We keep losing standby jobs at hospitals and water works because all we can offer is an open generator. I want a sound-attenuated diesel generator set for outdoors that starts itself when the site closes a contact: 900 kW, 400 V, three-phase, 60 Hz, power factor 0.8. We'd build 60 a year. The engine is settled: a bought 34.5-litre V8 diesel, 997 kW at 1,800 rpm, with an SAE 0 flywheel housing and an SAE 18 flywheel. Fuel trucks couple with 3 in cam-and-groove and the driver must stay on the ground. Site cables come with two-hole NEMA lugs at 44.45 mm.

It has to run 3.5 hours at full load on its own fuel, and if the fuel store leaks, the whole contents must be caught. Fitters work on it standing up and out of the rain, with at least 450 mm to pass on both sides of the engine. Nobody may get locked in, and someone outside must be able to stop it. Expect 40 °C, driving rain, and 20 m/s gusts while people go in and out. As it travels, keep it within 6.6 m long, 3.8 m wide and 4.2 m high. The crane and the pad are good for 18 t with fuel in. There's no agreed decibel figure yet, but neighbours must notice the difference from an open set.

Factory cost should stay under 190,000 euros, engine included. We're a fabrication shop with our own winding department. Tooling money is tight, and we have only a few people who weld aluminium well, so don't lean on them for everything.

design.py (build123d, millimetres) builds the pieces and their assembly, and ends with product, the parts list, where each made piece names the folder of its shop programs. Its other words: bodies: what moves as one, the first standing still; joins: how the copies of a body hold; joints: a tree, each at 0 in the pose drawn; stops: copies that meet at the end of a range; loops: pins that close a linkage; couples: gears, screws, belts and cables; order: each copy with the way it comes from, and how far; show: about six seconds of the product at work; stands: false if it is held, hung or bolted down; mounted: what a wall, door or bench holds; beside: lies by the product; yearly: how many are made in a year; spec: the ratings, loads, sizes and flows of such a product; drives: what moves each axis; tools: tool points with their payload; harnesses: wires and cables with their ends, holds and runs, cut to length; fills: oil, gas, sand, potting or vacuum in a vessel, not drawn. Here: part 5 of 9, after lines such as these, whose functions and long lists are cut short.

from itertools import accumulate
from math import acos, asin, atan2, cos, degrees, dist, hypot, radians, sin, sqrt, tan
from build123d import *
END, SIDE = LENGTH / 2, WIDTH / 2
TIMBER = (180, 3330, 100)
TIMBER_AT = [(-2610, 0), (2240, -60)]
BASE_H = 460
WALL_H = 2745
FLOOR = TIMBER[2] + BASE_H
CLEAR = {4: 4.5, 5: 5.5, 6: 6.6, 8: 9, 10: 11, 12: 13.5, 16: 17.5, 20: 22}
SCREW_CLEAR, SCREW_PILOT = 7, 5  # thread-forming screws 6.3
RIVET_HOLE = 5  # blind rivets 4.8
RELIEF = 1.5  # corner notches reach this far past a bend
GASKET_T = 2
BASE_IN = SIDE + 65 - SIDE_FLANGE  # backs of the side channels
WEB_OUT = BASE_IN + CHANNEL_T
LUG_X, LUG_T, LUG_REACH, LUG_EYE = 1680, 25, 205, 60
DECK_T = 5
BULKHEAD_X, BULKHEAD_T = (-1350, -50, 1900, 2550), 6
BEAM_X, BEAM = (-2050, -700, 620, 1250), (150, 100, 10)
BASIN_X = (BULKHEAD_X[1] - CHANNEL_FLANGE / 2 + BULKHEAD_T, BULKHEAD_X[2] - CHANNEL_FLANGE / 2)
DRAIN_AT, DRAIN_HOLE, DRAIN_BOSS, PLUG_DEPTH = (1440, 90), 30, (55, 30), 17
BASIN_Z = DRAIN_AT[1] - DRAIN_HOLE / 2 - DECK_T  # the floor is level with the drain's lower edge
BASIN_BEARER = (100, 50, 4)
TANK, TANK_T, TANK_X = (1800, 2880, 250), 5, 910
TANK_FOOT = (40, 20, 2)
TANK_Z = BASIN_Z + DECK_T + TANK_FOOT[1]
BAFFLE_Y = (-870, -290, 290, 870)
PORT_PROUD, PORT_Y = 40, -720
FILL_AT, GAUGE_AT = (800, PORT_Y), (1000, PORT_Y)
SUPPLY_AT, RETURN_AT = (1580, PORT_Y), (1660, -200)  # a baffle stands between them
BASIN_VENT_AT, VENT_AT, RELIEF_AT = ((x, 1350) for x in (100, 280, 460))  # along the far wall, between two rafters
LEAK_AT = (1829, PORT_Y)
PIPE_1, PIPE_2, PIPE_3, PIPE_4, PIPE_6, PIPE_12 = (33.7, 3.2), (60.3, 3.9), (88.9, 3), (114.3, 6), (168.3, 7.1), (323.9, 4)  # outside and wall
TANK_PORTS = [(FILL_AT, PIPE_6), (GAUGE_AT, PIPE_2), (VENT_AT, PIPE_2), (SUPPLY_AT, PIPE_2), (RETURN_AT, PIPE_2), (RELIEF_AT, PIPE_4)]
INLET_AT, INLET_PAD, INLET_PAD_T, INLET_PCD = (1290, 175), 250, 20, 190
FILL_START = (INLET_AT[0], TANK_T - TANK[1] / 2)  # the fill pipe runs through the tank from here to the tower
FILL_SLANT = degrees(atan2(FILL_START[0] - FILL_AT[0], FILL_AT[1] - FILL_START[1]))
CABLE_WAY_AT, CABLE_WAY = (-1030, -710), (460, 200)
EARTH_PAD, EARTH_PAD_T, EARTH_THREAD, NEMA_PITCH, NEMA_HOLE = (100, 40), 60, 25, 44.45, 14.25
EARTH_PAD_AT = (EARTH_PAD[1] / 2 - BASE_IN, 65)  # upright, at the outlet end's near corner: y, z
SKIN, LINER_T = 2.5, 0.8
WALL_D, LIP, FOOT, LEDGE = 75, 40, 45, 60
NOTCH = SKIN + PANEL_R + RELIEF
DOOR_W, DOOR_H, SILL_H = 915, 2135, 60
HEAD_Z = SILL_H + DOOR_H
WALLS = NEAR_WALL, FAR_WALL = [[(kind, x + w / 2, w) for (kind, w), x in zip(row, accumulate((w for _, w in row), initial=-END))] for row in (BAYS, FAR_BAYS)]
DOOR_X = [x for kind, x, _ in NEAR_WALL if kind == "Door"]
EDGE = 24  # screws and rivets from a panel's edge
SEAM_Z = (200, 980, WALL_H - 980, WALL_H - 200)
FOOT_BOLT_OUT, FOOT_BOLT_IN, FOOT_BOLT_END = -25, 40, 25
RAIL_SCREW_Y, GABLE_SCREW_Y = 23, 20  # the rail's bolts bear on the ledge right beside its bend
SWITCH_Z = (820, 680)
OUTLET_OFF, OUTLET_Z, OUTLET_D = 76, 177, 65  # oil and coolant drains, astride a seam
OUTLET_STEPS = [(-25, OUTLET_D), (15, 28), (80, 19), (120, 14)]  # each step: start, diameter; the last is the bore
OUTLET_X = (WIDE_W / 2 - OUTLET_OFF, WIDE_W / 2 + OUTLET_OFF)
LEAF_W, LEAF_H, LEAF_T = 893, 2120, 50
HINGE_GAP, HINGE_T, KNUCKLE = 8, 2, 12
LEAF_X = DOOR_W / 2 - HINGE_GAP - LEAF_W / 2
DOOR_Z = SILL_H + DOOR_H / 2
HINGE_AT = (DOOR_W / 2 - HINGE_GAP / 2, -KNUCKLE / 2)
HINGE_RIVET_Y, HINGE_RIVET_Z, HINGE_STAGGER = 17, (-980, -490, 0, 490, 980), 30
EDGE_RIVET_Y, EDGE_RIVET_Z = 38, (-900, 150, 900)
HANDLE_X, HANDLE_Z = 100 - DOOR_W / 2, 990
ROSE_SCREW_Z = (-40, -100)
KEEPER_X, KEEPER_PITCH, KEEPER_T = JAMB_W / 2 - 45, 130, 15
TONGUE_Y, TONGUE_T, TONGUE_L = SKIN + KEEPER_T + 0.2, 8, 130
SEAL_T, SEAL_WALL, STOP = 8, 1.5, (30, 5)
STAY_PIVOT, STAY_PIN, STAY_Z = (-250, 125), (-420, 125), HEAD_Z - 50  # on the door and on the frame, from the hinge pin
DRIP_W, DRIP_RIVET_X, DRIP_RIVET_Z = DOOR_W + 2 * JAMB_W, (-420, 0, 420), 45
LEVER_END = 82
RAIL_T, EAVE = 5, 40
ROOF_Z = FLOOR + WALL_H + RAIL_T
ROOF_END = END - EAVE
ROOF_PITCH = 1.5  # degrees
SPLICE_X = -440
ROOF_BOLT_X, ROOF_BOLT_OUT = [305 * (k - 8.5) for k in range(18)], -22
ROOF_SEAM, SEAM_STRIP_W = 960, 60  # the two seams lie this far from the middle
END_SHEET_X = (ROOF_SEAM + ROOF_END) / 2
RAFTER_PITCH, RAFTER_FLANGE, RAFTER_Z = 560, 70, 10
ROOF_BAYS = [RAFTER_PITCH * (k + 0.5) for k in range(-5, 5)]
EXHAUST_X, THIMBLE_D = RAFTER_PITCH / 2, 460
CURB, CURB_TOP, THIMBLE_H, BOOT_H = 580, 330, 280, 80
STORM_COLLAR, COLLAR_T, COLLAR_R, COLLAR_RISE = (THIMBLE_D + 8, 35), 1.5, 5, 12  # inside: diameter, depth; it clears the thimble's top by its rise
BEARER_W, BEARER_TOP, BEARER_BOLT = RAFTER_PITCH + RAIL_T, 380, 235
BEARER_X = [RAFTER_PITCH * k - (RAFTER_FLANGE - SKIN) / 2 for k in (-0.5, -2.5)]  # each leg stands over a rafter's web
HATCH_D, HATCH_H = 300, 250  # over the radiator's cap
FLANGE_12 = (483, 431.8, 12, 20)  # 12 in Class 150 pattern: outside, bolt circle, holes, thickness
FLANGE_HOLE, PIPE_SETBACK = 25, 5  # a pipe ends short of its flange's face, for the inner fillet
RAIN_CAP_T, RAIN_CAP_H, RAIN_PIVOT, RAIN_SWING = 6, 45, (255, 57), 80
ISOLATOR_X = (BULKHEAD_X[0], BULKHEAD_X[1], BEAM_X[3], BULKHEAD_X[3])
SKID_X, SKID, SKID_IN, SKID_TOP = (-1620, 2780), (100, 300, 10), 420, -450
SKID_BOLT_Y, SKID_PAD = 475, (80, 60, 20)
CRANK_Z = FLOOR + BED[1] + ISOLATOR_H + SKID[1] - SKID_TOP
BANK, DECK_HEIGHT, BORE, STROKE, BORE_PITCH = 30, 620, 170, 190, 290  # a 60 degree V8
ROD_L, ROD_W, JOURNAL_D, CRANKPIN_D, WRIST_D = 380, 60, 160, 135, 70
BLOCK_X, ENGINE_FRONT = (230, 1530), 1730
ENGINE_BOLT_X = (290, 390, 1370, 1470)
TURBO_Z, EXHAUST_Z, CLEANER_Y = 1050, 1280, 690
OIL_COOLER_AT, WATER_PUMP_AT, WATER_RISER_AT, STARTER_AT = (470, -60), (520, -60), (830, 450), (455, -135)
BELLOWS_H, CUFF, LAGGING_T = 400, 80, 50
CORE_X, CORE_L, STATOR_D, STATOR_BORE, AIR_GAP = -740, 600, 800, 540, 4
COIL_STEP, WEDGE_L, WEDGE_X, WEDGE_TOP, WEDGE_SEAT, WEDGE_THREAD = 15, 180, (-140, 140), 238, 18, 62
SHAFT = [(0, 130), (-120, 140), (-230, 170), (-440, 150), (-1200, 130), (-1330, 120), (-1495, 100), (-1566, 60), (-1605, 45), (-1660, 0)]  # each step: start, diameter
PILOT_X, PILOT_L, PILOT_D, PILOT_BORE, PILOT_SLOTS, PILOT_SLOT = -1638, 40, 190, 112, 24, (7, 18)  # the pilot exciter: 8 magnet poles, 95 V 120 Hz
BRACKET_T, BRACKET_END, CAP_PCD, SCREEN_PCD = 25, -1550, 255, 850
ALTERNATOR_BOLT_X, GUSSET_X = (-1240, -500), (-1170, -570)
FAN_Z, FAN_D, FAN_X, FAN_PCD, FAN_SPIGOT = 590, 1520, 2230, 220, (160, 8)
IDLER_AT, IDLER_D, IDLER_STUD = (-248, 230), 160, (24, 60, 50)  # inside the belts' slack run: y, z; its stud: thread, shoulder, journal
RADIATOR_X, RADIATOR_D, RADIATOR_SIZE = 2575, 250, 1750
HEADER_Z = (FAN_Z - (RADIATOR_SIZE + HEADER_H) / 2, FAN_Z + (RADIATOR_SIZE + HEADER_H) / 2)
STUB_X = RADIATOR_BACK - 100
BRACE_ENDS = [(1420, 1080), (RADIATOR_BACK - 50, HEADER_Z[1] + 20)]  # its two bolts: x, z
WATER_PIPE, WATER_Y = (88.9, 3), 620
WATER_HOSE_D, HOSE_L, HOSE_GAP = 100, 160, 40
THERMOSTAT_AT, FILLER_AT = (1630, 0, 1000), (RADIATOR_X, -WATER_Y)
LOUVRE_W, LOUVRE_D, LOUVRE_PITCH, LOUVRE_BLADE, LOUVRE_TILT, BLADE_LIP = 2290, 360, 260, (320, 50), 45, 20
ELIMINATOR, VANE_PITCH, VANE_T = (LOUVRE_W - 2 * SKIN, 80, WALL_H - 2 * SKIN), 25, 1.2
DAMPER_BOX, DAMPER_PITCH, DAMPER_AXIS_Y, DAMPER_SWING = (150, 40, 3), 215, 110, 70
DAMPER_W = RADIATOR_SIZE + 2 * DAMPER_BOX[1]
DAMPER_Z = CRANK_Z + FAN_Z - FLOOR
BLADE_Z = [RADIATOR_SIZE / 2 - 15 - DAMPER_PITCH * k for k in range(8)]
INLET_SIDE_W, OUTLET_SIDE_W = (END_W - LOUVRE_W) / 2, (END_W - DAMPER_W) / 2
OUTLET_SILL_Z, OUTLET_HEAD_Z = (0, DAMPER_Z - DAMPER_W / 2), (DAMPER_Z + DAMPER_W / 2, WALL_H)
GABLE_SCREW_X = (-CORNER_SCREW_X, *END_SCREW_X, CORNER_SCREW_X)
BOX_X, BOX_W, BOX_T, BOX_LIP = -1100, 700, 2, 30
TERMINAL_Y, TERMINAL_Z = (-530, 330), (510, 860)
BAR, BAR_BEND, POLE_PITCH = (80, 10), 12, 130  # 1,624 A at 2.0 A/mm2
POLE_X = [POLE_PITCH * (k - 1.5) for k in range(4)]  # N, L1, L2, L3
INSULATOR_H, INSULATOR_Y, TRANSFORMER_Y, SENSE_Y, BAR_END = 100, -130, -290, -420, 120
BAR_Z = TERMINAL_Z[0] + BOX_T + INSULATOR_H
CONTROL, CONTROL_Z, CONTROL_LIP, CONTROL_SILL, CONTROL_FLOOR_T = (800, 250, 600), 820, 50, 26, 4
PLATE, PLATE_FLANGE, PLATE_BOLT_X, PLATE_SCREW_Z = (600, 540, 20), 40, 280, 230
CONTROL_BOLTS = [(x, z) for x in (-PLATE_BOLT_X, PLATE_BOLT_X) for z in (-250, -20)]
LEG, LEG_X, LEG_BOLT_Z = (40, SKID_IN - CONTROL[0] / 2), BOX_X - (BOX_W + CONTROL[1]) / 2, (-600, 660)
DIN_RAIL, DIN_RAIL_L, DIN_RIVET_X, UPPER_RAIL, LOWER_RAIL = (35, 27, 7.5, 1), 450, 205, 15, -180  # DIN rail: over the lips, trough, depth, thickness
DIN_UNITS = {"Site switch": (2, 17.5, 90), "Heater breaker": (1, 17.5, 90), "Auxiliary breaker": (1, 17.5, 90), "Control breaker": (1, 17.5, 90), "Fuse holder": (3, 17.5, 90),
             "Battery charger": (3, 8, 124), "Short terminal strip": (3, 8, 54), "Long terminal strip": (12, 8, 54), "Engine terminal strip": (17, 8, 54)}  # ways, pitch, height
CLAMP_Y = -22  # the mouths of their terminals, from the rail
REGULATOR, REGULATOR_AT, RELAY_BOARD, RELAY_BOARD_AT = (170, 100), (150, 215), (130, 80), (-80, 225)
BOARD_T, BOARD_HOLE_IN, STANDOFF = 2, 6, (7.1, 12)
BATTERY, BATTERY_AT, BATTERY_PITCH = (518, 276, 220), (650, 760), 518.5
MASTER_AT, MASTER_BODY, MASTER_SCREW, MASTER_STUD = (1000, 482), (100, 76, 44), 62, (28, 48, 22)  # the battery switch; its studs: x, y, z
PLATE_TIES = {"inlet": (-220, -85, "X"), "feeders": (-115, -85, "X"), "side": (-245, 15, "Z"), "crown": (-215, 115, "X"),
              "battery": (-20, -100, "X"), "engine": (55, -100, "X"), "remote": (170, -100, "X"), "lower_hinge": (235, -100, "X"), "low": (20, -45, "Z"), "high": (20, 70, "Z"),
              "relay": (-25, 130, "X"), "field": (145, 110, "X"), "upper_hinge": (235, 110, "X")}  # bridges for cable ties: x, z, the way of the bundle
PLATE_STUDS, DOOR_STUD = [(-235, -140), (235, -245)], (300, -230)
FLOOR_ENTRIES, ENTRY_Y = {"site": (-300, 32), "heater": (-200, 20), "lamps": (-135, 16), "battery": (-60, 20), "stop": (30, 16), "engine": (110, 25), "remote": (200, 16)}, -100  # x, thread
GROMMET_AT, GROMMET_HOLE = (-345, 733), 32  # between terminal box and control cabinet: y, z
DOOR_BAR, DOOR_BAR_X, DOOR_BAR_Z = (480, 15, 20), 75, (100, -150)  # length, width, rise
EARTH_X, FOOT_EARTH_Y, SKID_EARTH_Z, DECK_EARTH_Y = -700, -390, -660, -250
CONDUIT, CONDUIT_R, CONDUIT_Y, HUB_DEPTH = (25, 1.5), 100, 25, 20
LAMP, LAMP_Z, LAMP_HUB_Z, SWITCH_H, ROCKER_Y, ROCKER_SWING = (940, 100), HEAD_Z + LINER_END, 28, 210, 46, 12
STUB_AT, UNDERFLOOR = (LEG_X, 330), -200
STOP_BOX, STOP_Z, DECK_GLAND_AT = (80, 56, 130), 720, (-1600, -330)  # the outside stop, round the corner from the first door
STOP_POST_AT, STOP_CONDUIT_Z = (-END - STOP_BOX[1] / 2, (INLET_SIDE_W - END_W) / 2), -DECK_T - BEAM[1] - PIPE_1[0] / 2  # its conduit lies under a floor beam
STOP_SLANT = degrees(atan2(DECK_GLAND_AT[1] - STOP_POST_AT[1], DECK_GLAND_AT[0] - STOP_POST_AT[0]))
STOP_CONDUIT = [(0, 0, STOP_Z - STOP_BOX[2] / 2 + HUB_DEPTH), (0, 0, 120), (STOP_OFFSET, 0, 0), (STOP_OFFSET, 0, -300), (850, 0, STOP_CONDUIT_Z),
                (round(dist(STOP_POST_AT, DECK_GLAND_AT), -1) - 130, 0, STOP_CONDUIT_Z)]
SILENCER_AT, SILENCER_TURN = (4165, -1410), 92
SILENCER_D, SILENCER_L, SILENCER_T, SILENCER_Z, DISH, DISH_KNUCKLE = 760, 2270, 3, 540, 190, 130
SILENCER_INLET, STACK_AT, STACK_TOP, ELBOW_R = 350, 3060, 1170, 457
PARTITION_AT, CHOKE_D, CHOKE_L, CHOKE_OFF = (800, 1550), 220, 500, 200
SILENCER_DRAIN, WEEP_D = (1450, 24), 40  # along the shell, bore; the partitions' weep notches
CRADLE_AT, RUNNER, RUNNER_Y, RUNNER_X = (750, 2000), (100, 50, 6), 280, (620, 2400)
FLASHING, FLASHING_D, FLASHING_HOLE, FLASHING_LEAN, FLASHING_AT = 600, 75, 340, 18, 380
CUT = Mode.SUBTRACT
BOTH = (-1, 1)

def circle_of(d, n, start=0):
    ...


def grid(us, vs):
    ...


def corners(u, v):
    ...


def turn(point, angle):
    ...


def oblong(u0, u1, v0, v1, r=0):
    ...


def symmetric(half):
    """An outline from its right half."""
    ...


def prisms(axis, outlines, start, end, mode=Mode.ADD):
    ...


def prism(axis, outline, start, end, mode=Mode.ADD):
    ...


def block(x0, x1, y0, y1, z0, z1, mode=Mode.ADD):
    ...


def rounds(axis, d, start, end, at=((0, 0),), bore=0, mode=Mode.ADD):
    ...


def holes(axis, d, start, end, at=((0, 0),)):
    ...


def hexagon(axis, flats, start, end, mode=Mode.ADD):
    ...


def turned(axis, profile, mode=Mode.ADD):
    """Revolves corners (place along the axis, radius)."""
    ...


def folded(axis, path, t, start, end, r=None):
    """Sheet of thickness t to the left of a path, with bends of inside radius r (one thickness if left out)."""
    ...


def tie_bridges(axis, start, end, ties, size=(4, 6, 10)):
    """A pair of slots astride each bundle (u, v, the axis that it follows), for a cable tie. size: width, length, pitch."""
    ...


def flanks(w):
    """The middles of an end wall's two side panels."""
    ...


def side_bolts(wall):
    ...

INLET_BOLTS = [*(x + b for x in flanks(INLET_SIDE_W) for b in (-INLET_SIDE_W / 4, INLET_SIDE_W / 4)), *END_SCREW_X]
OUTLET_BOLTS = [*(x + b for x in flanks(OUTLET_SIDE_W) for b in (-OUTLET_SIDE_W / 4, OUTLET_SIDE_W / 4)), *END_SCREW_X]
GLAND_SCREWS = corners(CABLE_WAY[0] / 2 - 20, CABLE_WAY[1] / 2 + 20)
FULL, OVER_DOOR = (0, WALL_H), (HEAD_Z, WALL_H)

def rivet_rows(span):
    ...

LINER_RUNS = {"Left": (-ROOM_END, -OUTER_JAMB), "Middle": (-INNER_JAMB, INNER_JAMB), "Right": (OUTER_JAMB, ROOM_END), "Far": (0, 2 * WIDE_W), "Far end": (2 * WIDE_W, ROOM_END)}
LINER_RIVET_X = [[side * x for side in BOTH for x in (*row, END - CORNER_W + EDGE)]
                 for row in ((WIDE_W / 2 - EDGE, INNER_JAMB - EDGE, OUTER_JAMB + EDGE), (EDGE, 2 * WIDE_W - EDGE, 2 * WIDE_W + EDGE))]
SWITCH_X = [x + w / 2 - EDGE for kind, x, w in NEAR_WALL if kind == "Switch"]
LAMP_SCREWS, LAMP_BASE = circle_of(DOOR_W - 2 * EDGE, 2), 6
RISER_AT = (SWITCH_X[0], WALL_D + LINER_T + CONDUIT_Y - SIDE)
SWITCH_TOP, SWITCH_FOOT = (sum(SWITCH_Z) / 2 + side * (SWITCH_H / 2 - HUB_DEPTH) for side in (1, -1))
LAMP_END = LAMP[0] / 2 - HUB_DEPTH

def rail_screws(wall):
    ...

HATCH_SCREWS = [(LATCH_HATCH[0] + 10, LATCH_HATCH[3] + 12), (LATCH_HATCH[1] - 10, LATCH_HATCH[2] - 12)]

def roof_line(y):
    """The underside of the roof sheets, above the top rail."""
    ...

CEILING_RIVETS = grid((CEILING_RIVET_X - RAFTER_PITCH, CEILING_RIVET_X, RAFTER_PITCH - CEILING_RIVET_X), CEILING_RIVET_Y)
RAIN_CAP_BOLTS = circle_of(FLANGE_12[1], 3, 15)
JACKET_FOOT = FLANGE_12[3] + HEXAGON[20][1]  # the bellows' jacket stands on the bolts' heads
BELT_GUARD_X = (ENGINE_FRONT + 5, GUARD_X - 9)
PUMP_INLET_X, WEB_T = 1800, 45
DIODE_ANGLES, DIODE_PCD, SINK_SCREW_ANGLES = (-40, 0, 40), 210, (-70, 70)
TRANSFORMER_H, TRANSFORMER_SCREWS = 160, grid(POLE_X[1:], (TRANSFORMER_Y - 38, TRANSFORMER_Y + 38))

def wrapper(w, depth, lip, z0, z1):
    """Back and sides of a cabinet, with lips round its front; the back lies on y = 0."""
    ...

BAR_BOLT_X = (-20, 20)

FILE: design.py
def make_current_transformer():
    w, t = BAR
    with BuildPart() as transformer:
        prism("Y", [(-60, 0), (60, 0), (60, TRANSFORMER_H, 25), (-60, TRANSFORMER_H, 25)], -25, 25)
        block(-20, 20, -50, 50, 0, 6)
        block(-w / 2 - 1, w / 2 + 1, -25, 25, INSULATOR_H - 1, INSULATOR_H + t + 1, CUT)  # CT window for a bar 80x10
        holes("Z", SCREW_CLEAR, 0, 6, [(0, y - TRANSFORMER_Y) for _, y in TRANSFORMER_SCREWS[:2]])
    return transformer.part


PANEL_Y = -CONTROL[1] - HINGE_GAP - BOX_T  # the control door's face
PANEL_RIVET_Z, PANEL_RIVET_IN = (-250, 0, 220), HINGE_RIVET_Y + (KNUCKLE - HINGE_GAP) / 2
CONTROLLER_AT, CONTROLLER, CONTROLLER_D, METER_D, CONTACTS_D = (0, -20), (220, 160), 45, 55, 48
CONTROLLER_SOCKETS = {8: (50, -50), 10: (-50, -50)}  # for pluggable terminals 5.08, by their ways
METER_AT = [(x, 190) for x in (-140, 0, 140)]
STOP_AT, SELECTOR_AT, LOCK_AT = (260, -60), (180, -60), (CONTROL_LIP + 25 - CONTROL[0] / 2, 0)
PLATE_SCREWS = [(side * PLATE_BOLT_X, PLATE_SCREW_Z) for side in BOTH]


def make_control_cabinet():
    w, depth, h = CONTROL
    with BuildPart() as cabinet:
        wrapper(w, depth, CONTROL_LIP, -h / 2, h / 2)
        holes("Y", CLEAR[8], -BOX_T, 0, CONTROL_BOLTS)
        holes("Y", SCREW_CLEAR, -BOX_T, 0, PLATE_SCREWS)
        holes("Y", GROMMET_HOLE, -BOX_T, 0, [(-GROMMET_AT[0], GROMMET_AT[1] - CONTROL_Z)])
        holes("X", CLEAR[10], -w / 2, w / 2, [(-depth / 2, LEG_BOLT_Z[1] - CONTROL_Z)])
        holes("X", RIVET_HOLE, w / 2 - BOX_T, w / 2, [(PANEL_RIVET_IN - depth, -z - HINGE_STAGGER) for z in PANEL_RIVET_Z])
    return cabinet.part


def make_control_end(t, threads=()):
    """The cabinet's top or floor, with a sill for the door's seal."""
    (w, depth, _), half = CONTROL, CONTROL[0] / 2 - CONTROL_LIP - 0.5
    with BuildPart() as end:
        prism("Z", oblong(BOX_T - w / 2, w / 2 - BOX_T, BOX_T - depth, -BOX_T, BOX_T), 0, t)
        block(-half - t, half + t, -depth, 2 * t + RELIEF - depth, 0, t, CUT)
        folded("X", [(-depth, CONTROL_SILL), (-depth, 0), (-BOX_T, 0)], t, -half, half)
        for x, d in threads:
            holes("Z", d, 0, t, [(x, ENTRY_Y)])
    return end.part


def make_cabinet_leg():
    """It props the control cabinet on the skid, and carries the looms down."""
    (w, t), (low, high) = LEG, LEG_BOLT_Z
    with BuildPart() as leg:
        block(-w / 2, w / 2, -t / 2, t / 2, low - w, high + w)
        holes("Y", 10, -t / 2, t / 2, grid([0], LEG_BOLT_Z))
    return leg.part


def board_holes(size):
    return corners(size[0] / 2 - BOARD_HOLE_IN, size[1] / 2 - BOARD_HOLE_IN)


def make_mounting_plate():
    """Its face, on y = 0, stands off the cabinet's back so that ties can pass behind it."""
    (w, h, rise), inner = PLATE, PLATE[0] / 2 - PLATE_FLANGE
    with BuildPart() as plate:
        folded("Z", symmetric([(-w / 2, rise - BOX_T), (-inner, rise - BOX_T), (-inner, 0)]), BOX_T, -h / 2, h / 2)
        holes("Y", CLEAR[8], 0, rise, CONTROL_BOLTS)
        holes("Y", SCREW_PILOT, 0, rise, PLATE_SCREWS)
        holes("Y", RIVET_HOLE, 0, BOX_T, grid((-DIN_RIVET_X, DIN_RIVET_X), (UPPER_RAIL, LOWER_RAIL)))
        holes("Y", 6, 0, BOX_T, PLATE_STUDS)
        for size, (x, z) in ((REGULATOR, REGULATOR_AT), (RELAY_BOARD, RELAY_BOARD_AT)):
            holes("Y", STANDOFF[0], 0, BOX_T, [(x + u, z + v) for u, v in board_holes(size)])
        tie_bridges("Y", 0, BOX_T, PLATE_TIES.values())
    return plate.part


def make_board(size):
    u, v = size[0] / 2, size[1] / 2
    with BuildPart() as board:
        block(-u, u, -v, v, 0, BOARD_T)
        holes("Z", 4.3, 0, BOARD_T, board_holes(size))
    return board.part


def make_din_rail():
    (w, trough, depth, t), half = DIN_RAIL, DIN_RAIL_L / 2
    hat = symmetric([(trough / 2, 0), (trough / 2, t - depth), (w / 2, t - depth), (w / 2, -depth), (trough / 2 - t, -depth), (trough / 2 - t, -t)])
    with BuildPart() as rail:
        prism("X", [(y, z) for z, y in hat], -half, half)
        with BuildSketch(Plane.XZ):
            with GridLocations(25, 0, 15, 1):
                SlotOverall(15, 5.3)
        extrude(amount=t, mode=CUT)
        holes("Y", RIVET_HOLE, -t, 0, circle_of(2 * DIN_RIVET_X, 2))
    return rail.part


def din_ways(name):
    ways, pitch, _ = DIN_UNITS[name]
    return [pitch * (k - (ways - 1) / 2) for k in range(ways)]


def din_body(name, w, depth):
    """A housing on a DIN foot, whose floor lies on y = 0, with its terminals' mouths above and below."""
    (_, pitch, h), lip = DIN_UNITS[name], DIN_RAIL[0] / 2
    prism("X", oblong(-depth, 5, -h / 2, h / 2, 2), -w / 2, w / 2)
    prism("X", [(y, z) for z, y in symmetric([(lip + 0.1, 0), (lip + 0.1, 1.2), (lip - 1.2, 1.2), (lip + 1, 5)])], -w / 2, w / 2, CUT)
    for side in BOTH:
        holes("Z", min(8, pitch - 2), side * h / 2, side * (h / 2 - 8), grid(din_ways(name), [CLAMP_Y]))


def make_modular_device(name, toggles=True):
    ways, pitch, _ = DIN_UNITS[name]
    with BuildPart() as device:
        din_body(name, ways * pitch, 44)
        block(-ways * pitch / 2, ways * pitch / 2, -62, -44, -22.5, 22.5)
        prisms("Y", [oblong(x - 6, x + 6, 2 if toggles else -18, 10) for x in din_ways(name)], -72 if toggles else -66, -62)
        holes("Y", 7, -44, -38, grid(din_ways(name), (-34, 34)))
    return device.part


def make_terminal_strip(name):
    """Feed-through terminals between two end stops."""
    ways, pitch, h = DIN_UNITS[name]
    with BuildPart() as strip:
        din_body(name, (ways + 2) * pitch, 40)
        prisms("Y", [oblong(x - 0.3, x + 0.3, -h / 2, h / 2) for x in (pitch * (k - ways / 2) for k in range(ways + 1))], -40, -36, CUT)
        holes("Y", 5, -40, -32, grid(din_ways(name), (-12, 12)))
    return strip.part


def make_battery_charger():
    with BuildPart() as charger:
        din_body("Battery charger", 70, 115)
        prisms("Y", [oblong(-25, 25, z, z + 4) for z in range(-42, 40, 10)], -115, -112, CUT)
    return charger.part


ENTRY_THREAD = 10


def entry_body(d):
    """A body screwed into the cabinet's floor from outside, M x 1.5."""
    turned("Z", [(-ENTRY_THREAD, 0), (-ENTRY_THREAD, d / 2), (8, d / 2), (8, d / 2 + 2), (d + 6, d / 2 + 2, 4), (d + 6, 0)])
    hexagon("Z", d + 4, 0, 5)


def make_gland(d, bundle):
    with BuildPart() as gland:
        entry_body(d)
        holes("Z", bundle, 0, d + 6)
        holes("Z", d - 5, -ENTRY_THREAD, 8)
    return gland.part


def make_inlet(d, pins):
    with BuildPart() as inlet:
        entry_body(d)
        holes("Z", d - 6, 10, d + 6)
        rounds("Z", d / 8, 10, d, circle_of(0.4 * d, pins))
    return inlet.part


def make_control_door():
    u, v = CONTROL[0] / 2, CONTROL[2] / 2 + 4
    with BuildPart() as door:
        folded("X", [(20, v), (0, v), (0, -v), (20, -v)], BOX_T, -u, u - 1)
        for (x, z), (w, h) in [(CONTROLLER_AT, CONTROLLER), *((at, (92, 92)) for at in METER_AT)]:  # cutout 92 for the meters
            block(x - w / 2, x + w / 2, 0, BOX_T, z - h / 2, z + h / 2, CUT)
        holes("Y", 22.5, 0, BOX_T, [STOP_AT, SELECTOR_AT, LOCK_AT])  # 22 mm holes
        holes("Y", RIVET_HOLE, 0, BOX_T, grid([u - PANEL_RIVET_IN], PANEL_RIVET_Z))
        holes("Y", 6, 0, BOX_T, [DOOR_STUD])
    return door.part


def make_door_bar():
    """The door's wiring is tied to it."""
    length, w, rise = DOOR_BAR
    with BuildPart() as bar:
        folded("Z", symmetric([(-length / 2 - 20, 0), (-length / 2, 0), (-length / 2, rise - BOX_T)]), BOX_T, -w / 2, w / 2)
    return bar.part


def make_panel_seal():
    u, v, w = CONTROL[0] / 2 - CONTROL_LIP + 1, CONTROL[2] / 2 - CONTROL_SILL + 1, 15
    with BuildPart() as seal:
        prism("Y", oblong(-u - w, u + w, -v - w, v + w), 0, HINGE_GAP)
        prism("Y", oblong(-u, u, -v, v), 0, HINGE_GAP, CUT)
    return seal.part


def make_controller():
    u, v = CONTROLLER[0] / 2, CONTROLLER[1] / 2
    with BuildPart() as unit:
        prism("Y", oblong(-u - 10, u + 10, -v - 10, v + 10, 8), -8, 0)
        block(0.3 - u, u - 0.3, 0, CONTROLLER_D, 0.3 - v, v - 0.3)
        for ways, (x, z) in CONTROLLER_SOCKETS.items():
            block(x - 2.6 * ways, x + 2.6 * ways, CONTROLLER_D - 8, CONTROLLER_D, z - 7.7, z + 7.7, CUT)
        block(-70, 70, -8, -7, -5, 65, CUT)
        rounds("Y", 20, -10, -8, grid(range(-80, 81, 40), [-50]))
    return unit.part


def make_meter():
    with BuildPart() as meter:
        block(-48, 48, -6, 0, -48, 48)
        block(-43, 43, -6, -5, -43, 43, CUT)
        block(-45.7, 45.7, 0, METER_D, -45.7, 45.7)
    return meter.part


def make_panel_collar(length):
    """The fixed part of a 22 mm device: bezel and threaded barrel."""
    with BuildPart() as collar:
        rounds("Z", 29, 0, 5, bore=14.1)
        rounds("Z", 22, -length, 0, bore=14.1)
    return collar.part


def make_panel_nut():
    with BuildPart() as nut:
        hexagon("Z", 27, 0, 5)
        holes("Z", 22, 0, 5)
    return nut.part


def make_contact_block():
    """It screws onto the barrel from behind and clamps the door."""
    with BuildPart() as contacts:
        block(-15, 15, -22, 22, 0, CONTACTS_D)
        holes("Z", 22, 0, 24)
    return contacts.part


def make_stop_box():
    """A weatherproof case round a contact block; its back lies on the wall. A screw draws its slit hub shut on the conduit."""
    (w, d, h), r = STOP_BOX, PIPE_1[0] / 2 + 5
    root, mouth = h / 2 + 5, h / 2 + 30
    with BuildPart() as box:
        prism("Z", oblong(-w / 2, w / 2, -h / 2, h / 2, 8), -d, 0)
        chamfer(box.edges().group_by(Axis.Z)[-1], 3)
        rounds("Y", 2 * r, h / 2, mouth, [(0, -d / 2)])
        block(-9, 9, root + 2, mouth, -d / 2, r + 12 - d / 2)
        block(-1, 1, root, mouth, -d / 2, d, CUT)
        rounds("X", 6, -12, 9, [(mouth - 10, r + 4 - d / 2)])
        rounds("X", 10, 9, 15, [(mouth - 10, r + 4 - d / 2)])
        holes("Y", PIPE_1[0], h / 2 - HUB_DEPTH, mouth, [(0, -d / 2)])
        holes("Z", 22, -24, 0)
    return box.part


def make_stop_button():
    with BuildPart() as button:
        turned("Z", [(-15, 0), (-15, 7), (11, 7), (11, 20), (24, 20, 8), (24, 0)])
    return button.part


def make_turn_knob(length, cam=False):
    with BuildPart() as knob:
        turned("Z", [(-length, 0), (-length, 7), (5, 7), (5, 12), (10, 12), (10, 0)])
        prism("Z", oblong(-3, 3, -16, 16, 2), 10, 26)
        if cam:
            block(-4, 4, -4, 4, -length - 2.8, -length)
            holes("Z", 6, -length - 3, 0)
            rounds("Z", 16, 10, 27)
            block(-1, 1, -4, 4, 12, 27, CUT)  # the key's slot
    return knob.part


def make_lock_cam():
    with BuildPart() as cam:
        prism("Z", oblong(-45, 10, -10, 10, 6), -3, 0)
        block(-4.05, 4.05, -4.05, 4.05, -3, 0, CUT)
    return cam.part


# ================================================================ where the copies stand
UP, DOWN, FORE, AFT, IN, OUT = (0, 0, 1), (0, 0, -1), (1, 0, 0), (-1, 0, 0), (0, 1, 0), (0, -1, 0)
HALF_TURN = Rot(0, 0, 180)


def at(x, y, z, way=UP):
    """A place whose z axis points that way: a screw's head looks along it."""
    return Plane((x, y, z), x_dir=(0, 1, 0) if way[0] else (1, 0, 0), z_dir=way).location


def within(frames, places):
    return [frame * place for frame in frames for place in places]


def on_circle(x, points, way):
    return [SET * at(x, y, z, way) for y, z in points]


BASE = Pos(0, 0, TIMBER[2])
SIDES = [spin * Pos(0, -SIDE, FLOOR) for spin in (Rot(), HALF_TURN)]
ENDS = INLET, OUTLET = [Rot(0, 0, a) * Pos(0, -END, FLOOR) for a in (-90, 90)]
DOORS = [SIDES[0] * Pos(x, 0, 0) for x in DOOR_X]
LEAVES = within(DOORS, [Pos(LEAF_X, 0, DOOR_Z)])
HINGES = within(DOORS, [Pos(*HINGE_AT, 0)])
HANDLES = within(DOORS, [Pos(HANDLE_X, 0, HANDLE_Z)])
ROOF = Pos(0, 0, ROOF_Z)
ROOF_TOP = ROOF * Pos(0, 0, SKIN)
EAVES = within(SIDES, [Pos(0, 0, WALL_H + RAIL_T)])
GABLES = within(ENDS, [Pos(0, EAVE, WALL_H + RAIL_T)])
DAMPER = OUTLET * Pos(0, 0, DAMPER_Z)
SET = Pos(0, 0, CRANK_Z)
FAN = SET * Pos(0, 0, FAN_Z)
BOX = SET * Pos(BOX_X, 0, 0)
CABINET = BOX * Pos(0, TERMINAL_Y[0], 0)
CONTROLS = BOX * Pos(-BOX_W / 2, 0, CONTROL_Z) * Rot(0, 0, -90)
PANEL = CONTROLS * Pos(0, PANEL_Y, 0)
BACKPLATE = CONTROLS * Pos(0, -BOX_T - PLATE[2], 0)
PANEL_HINGE = CONTROLS * Pos((CONTROL[0] + HINGE_GAP) / 2, -CONTROL[1] - HINGE_GAP / 2, 0)
YARD = Pos(*SILENCER_AT, 0) * Rot(0, 0, SILENCER_TURN)
SILENCER = YARD * Pos(0, 0, SILENCER_Z)


def bays(kind):
    return [side * Pos(x, 0, 0) for side, wall in zip(SIDES, WALLS) for k, x, _ in wall if k == kind]


def liner_rivets(frames, w, span):
    return within(frames, [at(x, WALL_D + LINER_T, z, IN) for x, z in grid((EDGE - w / 2, w / 2 - EDGE), rivet_rows(span))])


def seam_screws(frames, w, sides=(1,)):
    return within(frames, [at(side * (w / 2 - SKIN), EDGE, z, (-side, 0, 0)) for side in sides for z in SEAM_Z])


def crank_train(x, side, angle):
    """The places of one cylinder's rod and piston."""
    bore, (out, along) = SET * Rot(-side * BANK, 0, 0), turn((0, STROKE / 2), angle + side * BANK)
    return bore * Pos(x, out, along) * Rot(degrees(asin(out / ROD_L)), 0, 0), bore * Pos(x, 0, along + sqrt(ROD_L ** 2 - out ** 2))


tank_top, port_top = TIMBER[2] + TANK_Z + TANK[2] - TANK_T, FLOOR + PORT_PROUD
fuel_inlet = BASE * at(INLET_AT[0], -WEB_OUT, INLET_AT[1], OUT)
fill_line = BASE * Pos(*FILL_START, INLET_AT[1]) * Rot(0, 0, 90 + FILL_SLANT)
fill_elbow = fill_line * Pos(dist(FILL_START, FILL_AT), 0, 0)
reliefs = [Pos(*p, 0) for p in (RELIEF_AT, BASIN_VENT_AT)]
boot_seat = ROOF_TOP * Pos(0, 0, roof_line(VENT_AT[1]) + BOOT_H) * Rot(-ROOF_PITCH, 0, 0)
basin_drain = BASE * at(DRAIN_AT[0], -WEB_OUT, DRAIN_AT[1], OUT)
mounts = [Pos(x, y, FLOOR) for x, y in grid(ISOLATOR_X, (-SKID_BOLT_Y, SKID_BOLT_Y))]
inlet_flanks = [INLET * Pos(x, 0, 0) for x in flanks(INLET_SIDE_W)]
outlet_flanks = [OUTLET * Pos(x, 0, 0) for x in flanks(OUTLET_SIDE_W)]
(switch_bay, drain_bay), wide_bays = bays("Switch"), bays("Wide")
far_halves = [SIDES[1] * Pos(0, WALL_D, WALL_H / 2) * Rot(0, a, 0) * Pos(0, 0, -WALL_H / 2) for a in (0, 180)]
lining = Pos(0, WALL_D, 0)
louvre_blades = [INLET * Pos(0, 8, 110 + LOUVRE_PITCH * k) * Rot(LOUVRE_TILT, 0, 0) for k in range(10)]
blade_ends = [DAMPER * at(side * RADIATOR_SIZE / 2, DAMPER_AXIS_Y, z, (-side, 0, 0)) for z in BLADE_Z for side in BOTH]
ceiling = [ROOF * Pos(2 * RAFTER_PITCH * k, 0, RAFTER_Z - LINER_T) for k in (0, -2, -1, 1, 2)]
bellows = SET * Pos(EXHAUST_X, 0, EXHAUST_Z + GASKET_T)
riser_foot, riser_top = bellows.position.Z + BELLOWS_H - CUFF, ROOF_Z + BEARER_TOP - 2 * GASKET_T  # the flashing, between two gaskets, makes up the bearers' height
rain_cap = Pos(EXHAUST_X, 0, riser_top + 2 * GASKET_T)
silencer_drain = SILENCER * at(SILENCER_DRAIN[0], 0, -SILENCER_D / 2, DOWN)
vent_foot, vent_top = port_top + 20, ROOF_Z + 400
inlet_neck, outlet_stub = SILENCER_Z - SILENCER_D / 2 + 80, SILENCER_L + DISH - 60
flashing_foot = sqrt((SILENCER_D / 2) ** 2 - (FLASHING * cos(radians(FLASHING_LEAN)) - SILENCER_Z) ** 2) + FLASHING * sin(radians(FLASHING_LEAN))
foot_bolt_at = grid((*ENGINE_BOLT_X, *ALTERNATOR_BOLT_X), (-SKID_BOLT_Y, SKID_BOLT_Y))
halves = [Rot(a, 0, 0) for a in (0, 180)]
rectifier = SET * Pos(SHAFT[4][0], 0, 0)
bearing_cap, pilot = SET * Pos(BRACKET_END, 0, 0), SET * Pos(PILOT_X, 0, 0)
plate_bolts = [rectifier * half * at(-30, *turn((DIODE_PCD / 2, 0), a), AFT) for half in halves for a in SINK_SCREW_ANGLES]
pole_gaps = [SET * Rot(45 + 90 * k, 0, 0) * Pos(CORE_X, 0, 0) for k in range(4)]
wedges = within(pole_gaps, [Pos(x, 0, 0) for x in WEDGE_X])
idler = SET * Pos(0, *IDLER_AT)
hood = [SET * Pos(sum(BELT_GUARD_X) / 2, 0, 0) * spin for spin in (Rot(), HALF_TURN)]
headers = [SET * Pos(RADIATOR_X, 0, z) for z in HEADER_Z]
header_ends = within(headers, [spin * Pos(0, RADIATOR_SIZE / 2, 0) for spin in (HALF_TURN, Rot())])
(engine_x, engine_z), (lug_x, lug_z) = BRACE_ENDS
brace_line = SET * Pos((engine_x + lug_x) / 2, 0, (engine_z + lug_z) / 2) * Rot(0, -degrees(atan2(lug_z - engine_z, lug_x - engine_x)), 0)
water_hoses = [SET * Pos(*THERMOSTAT_AT) * Pos(0, 0, HOSE_GAP / 2), SET * at(PUMP_INLET_X + HOSE_GAP / 2, WATER_Y, HEADER_Z[0], FORE),
               *(SET * at(STUB_X - HOSE_GAP / 2, y, z, FORE) for y, z in zip((WATER_Y, 0), HEADER_Z))]
battery_tray = Pos(*BATTERY_AT, FLOOR)
stop_button, selector, panel_lock = (PANEL * at(x, 0, z, OUT) for x, z in (STOP_AT, SELECTOR_AT, LOCK_AT))
stop_post, outside_stop = Pos(*STOP_POST_AT, FLOOR) * Rot(0, 0, STOP_SLANT), at(-END - STOP_BOX[1], STOP_POST_AT[1], FLOOR + STOP_Z, AFT)
LOCK_GRIP = HINGE_GAP + 2 * BOX_T + 0.1
lamps = within(DOORS, [Pos(0, WALL_D + LINER_T, LAMP_Z)])
batteries = [battery_tray * Pos(side * BATTERY_PITCH / 2, 0, 3) * HALF_TURN for side in BOTH]  # both the same way round, so that the ends of the string stand 550 apart
starter = SET * Pos(BLOCK_X[0], *STARTER_AT)
battery_switch = SET * Pos(*MASTER_AT, SKID_TOP)

board_posts = [BACKPLATE * at(x + u, BOX_T, z + v, OUT) for size, (x, z) in ((REGULATOR, REGULATOR_AT), (RELAY_BOARD, RELAY_BOARD_AT)) for u, v in board_holes(size)]
earth_studs = [*(BACKPLATE * at(x, BOX_T, z, OUT) for x, z in PLATE_STUDS), PANEL * at(DOOR_STUD[0], 0, DOOR_STUD[1], IN)]
insulators = [BOX * Pos(x, INSULATOR_Y, TERMINAL_Z[0] + BOX_T) for x in POLE_X]
bar_comb = CABINET * at(0, -BOX_T, BAR_Z + BAR[1] / 2, OUT)
INSERT_SEATS = [at(0, 0, 0), at(0, 0, INSULATOR_H, DOWN)]
lug_bolts = [BOX * Pos(x + u, BAR_END - 20, BAR_Z + BAR[1]) for x in POLE_X for u in BAR_BOLT_X]


def on_rail(z, *xs):
    return [BACKPLATE * Pos(x, -DIN_RAIL[2], z) for x in xs]


def entries(*names):
    return [CONTROLS * at(FLOOR_ENTRIES[name][0], ENTRY_Y, -CONTROL[2] / 2, DOWN) for name in names]


PLACES = {
    # base and tank
    "Timber block": [Pos(*p, 0) for p in TIMBER_AT],
    "Near channel": [BASE * Pos(0, -BASE_IN, 0)],
    "Far channel": [BASE * HALF_TURN * Pos(0, -BASE_IN, 0)],
    "Inlet end channel": [INLET * Pos(0, 0, -BASE_H)],
    "Outlet end channel": [OUTLET * Pos(0, 0, -BASE_H)],
    "Lifting lug": within([BASE, BASE * HALF_TURN], [Pos(side * LUG_X, -WEB_OUT, 0) for side in BOTH]),
    "Bulkhead": [BASE * Pos(x, 0, 0) for x in BULKHEAD_X],
    "Floor beam": [Pos(x, 0, FLOOR - DECK_T - BEAM[1] / 2) for x in BEAM_X],
    "Basin floor": [BASE * Pos(BASIN_X[0], 0, BASIN_Z)],
    "Basin bearer": [BASE * Pos(BASIN_X[0], y, BASIN_Z - BASIN_BEARER[1] / 2) for y in BAFFLE_Y],
    "Rear deck": [Pos(0, 0, FLOOR - DECK_T)],
    "Tank deck": [Pos(0, 0, FLOOR - DECK_T)],
    "Front deck": [Pos(0, 0, FLOOR - DECK_T)],
    "Gland plate": [Pos(*CABLE_WAY_AT, FLOOR)],
    "Gland plate screw": [Pos(*CABLE_WAY_AT, FLOOR + RAIL_T) * Pos(*p, 0) for p in GLAND_SCREWS],
    "Mounting rail": [Pos(0, side * SKID_BOLT_Y, FLOOR) for side in BOTH],
    "Earth pad": [BASE * at(END, *EARTH_PAD_AT, FORE) * Rot(0, 0, 90), Pos(EARTH_X - NEMA_PITCH / 2, DECK_EARTH_Y, FLOOR)],
    "Tank foot": [BASE * Pos(TANK_X, y, TANK_Z - TANK_FOOT[1] / 2) for y in BAFFLE_Y],
    "Tank trough": [BASE * Pos(TANK_X, 0, TANK_Z)],
    "Near tank end": [BASE * Pos(TANK_X, -TANK[1] / 2, TANK_Z)],
    "Far tank end": [BASE * Pos(TANK_X, TANK[1] / 2 - TANK_T, TANK_Z)],
    "Tank baffle": [BASE * Pos(TANK_X, y, TANK_Z) for y in BAFFLE_Y],
    "Tank lid": [Pos(TANK_X, 0, tank_top)],
    "Tank riser": [Pos(*p, tank_top) for p, size in TANK_PORTS if size == PIPE_2],
    "Relief riser": [Pos(*RELIEF_AT, tank_top)],
    "Fill tower": [Pos(*FILL_AT, tank_top)],
    "Fill pipe": [fill_line],
    "Fill elbow": [fill_elbow],
    "Overfill valve": [fill_elbow],
    "Basin vent nipple": [Pos(*BASIN_VENT_AT, FLOOR - DECK_T)],
    "Leak switch nipple": [Pos(*LEAK_AT, FLOOR - DECK_T)],
    "Inlet neck": [fuel_inlet * Pos(0, 0, TANK[1] / 2 - WEB_OUT)],
    "Inlet pad": [fuel_inlet],
    "Inlet gasket": [fuel_inlet * Pos(0, 0, INLET_PAD_T)],
    "Fill adaptor": [fuel_inlet * Pos(0, 0, INLET_PAD_T + 2)],
    "Adaptor bolt": [fuel_inlet * Pos(*p, INLET_PAD_T + 14) for p in circle_of(INLET_PCD, 6)],
    "Dust cap": [fuel_inlet * Pos(0, 0, INLET_PAD_T + 77)],
    "Drain boss": [basin_drain],
    "Drain plug": within([basin_drain, silencer_drain], [Pos(0, 0, DRAIN_BOSS[1])]),
    "Fill cap": [Pos(*FILL_AT, port_top)],
    "Level gauge": [Pos(*GAUGE_AT, port_top)],
    "Emergency vent": within(reliefs, [Pos(0, 0, vent_top)]),
    "Dip tube": [Pos(*p, port_top) for p in (SUPPLY_AT, RETURN_AT)],
    "Leak switch": [Pos(*LEAK_AT, port_top)],
    "Vent coupling": [Pos(*VENT_AT, port_top)],
    "Vent pipe": [Pos(*VENT_AT, vent_foot)],
    "Vent boot": [Pos(*VENT_AT, 0) * boot_seat],
    "Vent cap": [Pos(*VENT_AT, vent_top)],
    "Relief coupling": within(reliefs, [Pos(0, 0, port_top)]),
    "Relief pipe": within(reliefs, [Pos(0, 0, vent_foot)]),
    "Relief boot": within(reliefs, [boot_seat]),
    # walls
    "Left corner panel": bays("Corner")[::2],
    "Right corner panel": bays("Corner")[1::2],
    "Narrow panel": bays("Narrow"),
    "Switch panel": [switch_bay],
    "Narrow drain panel": [drain_bay],
    "Wide drain panel": wide_bays[:1],
    "Wide panel": wide_bays[1:],
    "Latch jamb": bays("Latch"),
    "Hinge jamb": bays("Hinge"),
    "Door header": DOORS,
    "Door sill": DOORS,
    "Inlet side panel": inlet_flanks,
    "Outlet side panel": outlet_flanks,
    "Outlet sill panel": [OUTLET],
    "Outlet head panel": [OUTLET],
    "Seam screw": [p for side, wall in zip(SIDES, WALLS) for kind, x, w in wall[:-1] if kind not in ("Latch", "Door") for p in seam_screws([side * Pos(x, 0, 0)], w)]
    + seam_screws(inlet_flanks, INLET_SIDE_W, BOTH) + seam_screws(outlet_flanks, OUTLET_SIDE_W, BOTH),
    "Foot bolt": [side * Pos(x, FOOT_BOLT_OUT, SKIN) for side, wall in zip(SIDES, WALLS) for x in side_bolts(wall)]
    + [wall * Pos(x, FOOT_BOLT_IN, SKIN) for wall, xs in zip(ENDS, (INLET_BOLTS, OUTLET_BOLTS)) for x in xs],
    "Foot sealant": [Pos(0, 0, FLOOR)],
    "Corner wool": bays("Corner"),
    "Narrow wool": bays("Narrow") + [switch_bay] + inlet_flanks,
    "Narrow drain wool": [drain_bay],
    "Wide drain wool": wide_bays[:1],
    "Wide wool": wide_bays[1:],
    "Jamb wool": bays("Latch") + bays("Hinge"),
    "Header wool": DOORS,
    "Outlet side wool": outlet_flanks,
    "Outlet sill wool": [OUTLET],
    "Outlet head wool": [OUTLET],
    "Left liner": [SIDES[0] * lining * Pos(LINER_RUNS["Left"][0], 0, 0)],
    "Right liner": [SIDES[0] * lining * Pos(LINER_RUNS["Right"][0], 0, 0)],
    "Middle liner": [SIDES[0] * lining * Pos(LINER_RUNS["Middle"][0], 0, 0)],
    "Far liner": far_halves,
    "Far end liner": within(far_halves, [Pos(LINER_RUNS["Far end"][0], 0, 0)]),
    "Header liner": within(DOORS, [lining]),
    "Inlet side liner": within(inlet_flanks, [lining]),
    "Outlet side liner": within(outlet_flanks, [lining]),
    "Outlet sill liner": [OUTLET * lining],
    "Outlet head liner": [OUTLET * lining],
    "Liner rivet": [side * at(x, WALL_D + LINER_T, z, IN) for side, xs in zip(SIDES, LINER_RIVET_X) for x, z in grid(xs, rivet_rows(FULL))] + liner_rivets(DOORS, DOOR_W, OVER_DOOR)[1::2]
    + liner_rivets(inlet_flanks, INLET_SIDE_W, FULL) + liner_rivets(outlet_flanks, OUTLET_SIDE_W, FULL)
    + liner_rivets([OUTLET], DAMPER_W, OUTLET_SILL_Z) + liner_rivets([OUTLET], DAMPER_W, OUTLET_HEAD_Z),
    "Drain outlet": [SIDES[0] * Pos(x, 0, OUTLET_Z) for x in OUTLET_X],
    "Outlet plug": [SIDES[0] * at(x, OUTLET_STEPS[0][0], OUTLET_Z, OUT) for x in OUTLET_X],
    "Light switch": within(SIDES[:1], [Pos(x, WALL_D + LINER_T, sum(SWITCH_Z) / 2) for x in SWITCH_X]),
    "Light rocker": within(SIDES[:1], [Pos(x, WALL_D + LINER_T + ROCKER_Y, sum(SWITCH_Z) / 2) * Rot(ROCKER_SWING / 2, 0, 0) for x in SWITCH_X]),
    "Switch spacer": within(SIDES[:1], [at(x, SKIN, z, IN) for x, z in grid(SWITCH_X, SWITCH_Z)]),
    "Switch bolt": within(SIDES[:1], [at(x, 0, z, OUT) for x, z in grid(SWITCH_X, SWITCH_Z)]),
    "Lamp": lamps,
    "Lamp screw": within(lamps, [at(x, LAMP_BASE, 0, IN) for x, _ in LAMP_SCREWS]),
    "Lamp conduit": [lamps[0] * at(LAMP_END, CONDUIT_Y, LAMP_HUB_Z, FORE)],
    "Switch conduit": [Pos(x, RISER_AT[1], FLOOR + SWITCH_TOP) for x in SWITCH_X],
    "Riser conduit": [Pos(*RISER_AT, FLOOR + PORT_PROUD - HUB_DEPTH)],
    "Floor conduit": [Plane((*STUB_AT, FLOOR), x_dir=Vector(RISER_AT) - Vector(STUB_AT)).location],
    "Stop conduit": [stop_post],
    "Stop box": [outside_stop],
    "Conduit bush": [Pos(*STUB_AT, port_top), stop_post * at(*STOP_CONDUIT[-1], FORE)],
    "Near top rail": [SIDES[0] * Pos(0, 0, WALL_H)],
    "Far top rail": [SIDES[1] * Pos(0, 0, WALL_H)],
    "End rail": within(ENDS, [Pos(0, 0, WALL_H)]),
    "Rail screw": [side * at(x, RAIL_SCREW_Y, WALL_H - SKIN, DOWN) for side, wall in zip(SIDES, WALLS) for x in rail_screws(wall)],
    # doors
    "Door leaf": LEAVES,
    "Door wool": LEAVES,
    "Door liner": within(LEAVES, [Pos(0, LEAF_T, 0) * HALF_TURN]),
    "Door rivet": within(LEAVES, [at(side * LEAF_W / 2, EDGE_RIVET_Y, z, (side, 0, 0)) for side, z in grid(BOTH, EDGE_RIVET_Z)]),
    "Frame hinge leaf": within(HINGES, [Pos(0, 0, DOOR_Z)]),
    "Door hinge leaf": within(HINGES, [Pos(0, 0, DOOR_Z)]),
    "Frame hinge rivet": within(DOORS, [at(DOOR_W / 2 - HINGE_T, HINGE_RIVET_Y, DOOR_Z + z + HINGE_STAGGER, AFT) for z in HINGE_RIVET_Z]),
    "Door hinge rivet": within(LEAVES, [at(LEAF_W / 2 + HINGE_T, HINGE_RIVET_Y, z, FORE) for z in HINGE_RIVET_Z]),
    "Handle rose": HANDLES,
    "Rose screw": within(HANDLES, [at(0, SKIN, z, IN) for z in ROSE_SCREW_Z]),
    "Door handle": HANDLES,
    "Latch spindle": HANDLES,
    "Latch tongue": within(HANDLES, [Pos(0, TONGUE_Y, 0)]),
    "Latch post": within(HANDLES, [at(x, SKIN, z, IN) for x, z in HATCH_SCREWS]),
    "Latch cover": within(HANDLES, [Pos(0, LEAF_T, 0)]),
    "Latch cover screw": within(HANDLES, [at(x, LEAF_T + SKIN, z, IN) for x, z in HATCH_SCREWS]),
    "Inside lever": HANDLES,
    "Lever screw": within(HANDLES, [at(0, LEVER_END, 0, IN)]),
    "Keeper": within(bays("Latch"), [Pos(KEEPER_X, SKIN, HANDLE_Z)]),
    "Keeper bolt": within(bays("Latch"), [at(KEEPER_X, 0, HANDLE_Z - z, OUT) for z in (0, KEEPER_PITCH)]),
    "Side stop": within(DOORS, [Pos(side * (DOOR_W - STOP[0]) / 2, LEAF_T + SEAL_T, DOOR_Z) for side in BOTH]),
    "Cross stop": within(DOORS, [Pos(0, LEAF_T + SEAL_T, DOOR_Z + side * (DOOR_H - STOP[0]) / 2) * Rot(0, 90, 0) for side in BOTH]),
    "Door seal": within(DOORS, [Pos(0, LEAF_T, DOOR_Z)]),
    "Frame stay bracket": within(HINGES, [Pos(*STAY_PIN, STAY_Z + 5.5)]),
    "Door stay bracket": within(HINGES, [Pos(*STAY_PIVOT, STAY_Z - 10.5)]),
    "Stay arm": within(HINGES, [Pos(*STAY_PIVOT, STAY_Z) * HALF_TURN]),
    "Stay pivot": within(HINGES, [at(*STAY_PIVOT, STAY_Z + 5.5)]),
    "Stay pin": within(HINGES, [at(*STAY_PIN, STAY_Z - 0.5, DOWN)]),
    "Drip strip": within(DOORS, [Pos(0, 0, HEAD_Z)]),
    "Drip rivet": within(DOORS, [at(x, -HINGE_T, HEAD_Z + DRIP_RIVET_Z, OUT) for x in DRIP_RIVET_X]),
    # air inlet and outlet
    "Louvre side": [INLET * Pos(0, 0, WALL_H / 2) * Rot(0, a, 0) * Pos(LOUVRE_W / 2, 0, 0) for a in (0, 180)],
    "Louvre sill": [INLET],
    "Louvre head": [INLET * Pos(0, 0, WALL_H) * Rot(0, 180, 0)],
    "Louvre blade": louvre_blades,
    "Blade wool": louvre_blades,
    "Eliminator": [INLET * Pos(0, LOUVRE_D - NOTCH - ELIMINATOR[1], SKIN)],
    "Damper side": [DAMPER * Pos(side * (DAMPER_W - DAMPER_BOX[1]) / 2, DAMPER_BOX[0] / 2, 0) for side in BOTH],
    "Damper rail": [DAMPER * Pos(0, DAMPER_BOX[0] / 2, side * (DAMPER_W - DAMPER_BOX[1]) / 2) for side in BOTH],
    "Damper stop": [DAMPER * Pos(0, DAMPER_AXIS_Y, -RADIATOR_SIZE / 2)],
    "Damper blade": [DAMPER * Pos(0, DAMPER_AXIS_Y, z) for z in BLADE_Z],
    "Damper bush": blade_ends,
    "Damper pin": within(blade_ends, [Pos(0, 0, -20)]),
    "Radiator gasket": [DAMPER * Pos(0, DAMPER_BOX[0], 0)],
    # roof
    "Short fascia": within(EAVES, [Pos(-ROOF_END, 0, 0)]),
    "Long fascia": within(EAVES, [Pos(SPLICE_X, 0, 0)]),
    "Splice strap": within(EAVES, [Pos(SPLICE_X, 0, 0)]),
    "Gable": GABLES,
    "Roof lug": within(GABLES, [Pos(side * (SIDE - 10), 0, 0) for side in BOTH]),
    "Rafter": [ROOF * Pos(RAFTER_PITCH * k, 0, 0) * Rot(0, 0, -90) for k in range(-5, 6)],
    "Roof sheet": [ROOF * Pos(-END_SHEET_X, 0, 0)],
    "Exhaust roof sheet": [ROOF],
    "Hatch roof sheet": [ROOF * Pos(END_SHEET_X, 0, 0)],
    "Seam strip": [ROOF_TOP * Pos(side * ROOF_SEAM, 0, 0) for side in BOTH],
    "Hatch collar": [ROOF * Pos(*FILLER_AT, 0)],
    "Hatch cap": [ROOF * Pos(*FILLER_AT, HATCH_H)],
    "Roof thimble": [ROOF * Pos(EXHAUST_X, 0, 0)],
    "Curb half": [ROOF_TOP * Pos(EXHAUST_X, 0, 0) * spin for spin in (Rot(), HALF_TURN)],
    "Roof bearer": [ROOF_TOP * Pos(x, 0, 0) for x in BEARER_X],
    "Roof wool": [ROOF * Pos(x, 0, RAFTER_Z) for x in ROOF_BAYS[:-1] if x != EXHAUST_X],
    "Exhaust roof wool": [ROOF * Pos(EXHAUST_X, 0, RAFTER_Z)],
    "Hatch roof wool": [ROOF * Pos(ROOF_BAYS[-1], 0, RAFTER_Z)],
    "Exhaust ceiling liner": ceiling[:1],
    "Ceiling liner": ceiling[1:-1],
    "Hatch ceiling liner": ceiling[-1:],
    "Ceiling rivet": within(ceiling, [at(*p, 0, DOWN) for p in CEILING_RIVETS]),
    "Roof bolt": within(EAVES, [Pos(x, ROOF_BOLT_OUT, SKIN) for x in ROOF_BOLT_X]),
    "Gable screw": within(GABLES, [Pos(x, GABLE_SCREW_Y - EAVE, SKIN) for x in GABLE_SCREW_X]),
    # exhaust and silencer
    "Exhaust bellows": [bellows],
    "Bellows bolt": [bellows * Pos(*p, FLANGE_12[3]) for p in circle_of(*FLANGE_12[1:3], 15)],
    "Exhaust riser": [Pos(EXHAUST_X, 0, riser_foot)],
    "Storm collar": [ROOF * at(EXHAUST_X, 0, THIMBLE_H + COLLAR_RISE, DOWN)],
    "Bellows jacket": [bellows * Pos(0, 0, JACKET_FOOT)],
    "Riser jacket": [Pos(EXHAUST_X, 0, riser_foot + CUFF)],
    "Riser flange": [at(EXHAUST_X, 0, riser_top, DOWN)],
    "Exhaust gasket": [bellows * Pos(0, 0, -GASKET_T), *(Pos(EXHAUST_X, 0, riser_top + GASKET_T * k) for k in range(2))],
    "Rain cap": [rain_cap],
    "Rain flap": [rain_cap],
    "Rain cap bolt": [rain_cap * Pos(*p, RAIN_CAP_T) for p in RAIN_CAP_BOLTS],
    "Exhaust flange": [YARD * Pos(SILENCER_INLET, 0, 0), YARD * at(STACK_AT, 0, STACK_TOP, DOWN)],
    "Silencer shell": [SILENCER],
    "Closed dish": [SILENCER * HALF_TURN],
    "Outlet dish": [SILENCER * Pos(SILENCER_L, 0, 0)],
    "Partition": [SILENCER * Pos(x, 0, 0) * Rot(90 * k, 0, 0) for k, x in enumerate(PARTITION_AT)],
    "Choke tube": [SILENCER * at(x - CHOKE_L / 2, *p, FORE) for k, x in enumerate(PARTITION_AT) for p in circle_of(2 * CHOKE_OFF, 2, 90 * k)],
    "Silencer inlet": [YARD * Pos(SILENCER_INLET, 0, PIPE_SETBACK)],
    "Silencer outlet": [SILENCER * at(outlet_stub, 0, 0, FORE)],
    "Stack elbow": [SILENCER * Pos(STACK_AT - ELBOW_R, 0, ELBOW_R)],
    "Stack pipe": [SILENCER * Pos(STACK_AT, 0, ELBOW_R)],
    "Cradle": [SILENCER * Pos(x, 0, 0) for x in CRADLE_AT],
    "Runner": [YARD * Pos(0, side * RUNNER_Y, 0) for side in BOTH],
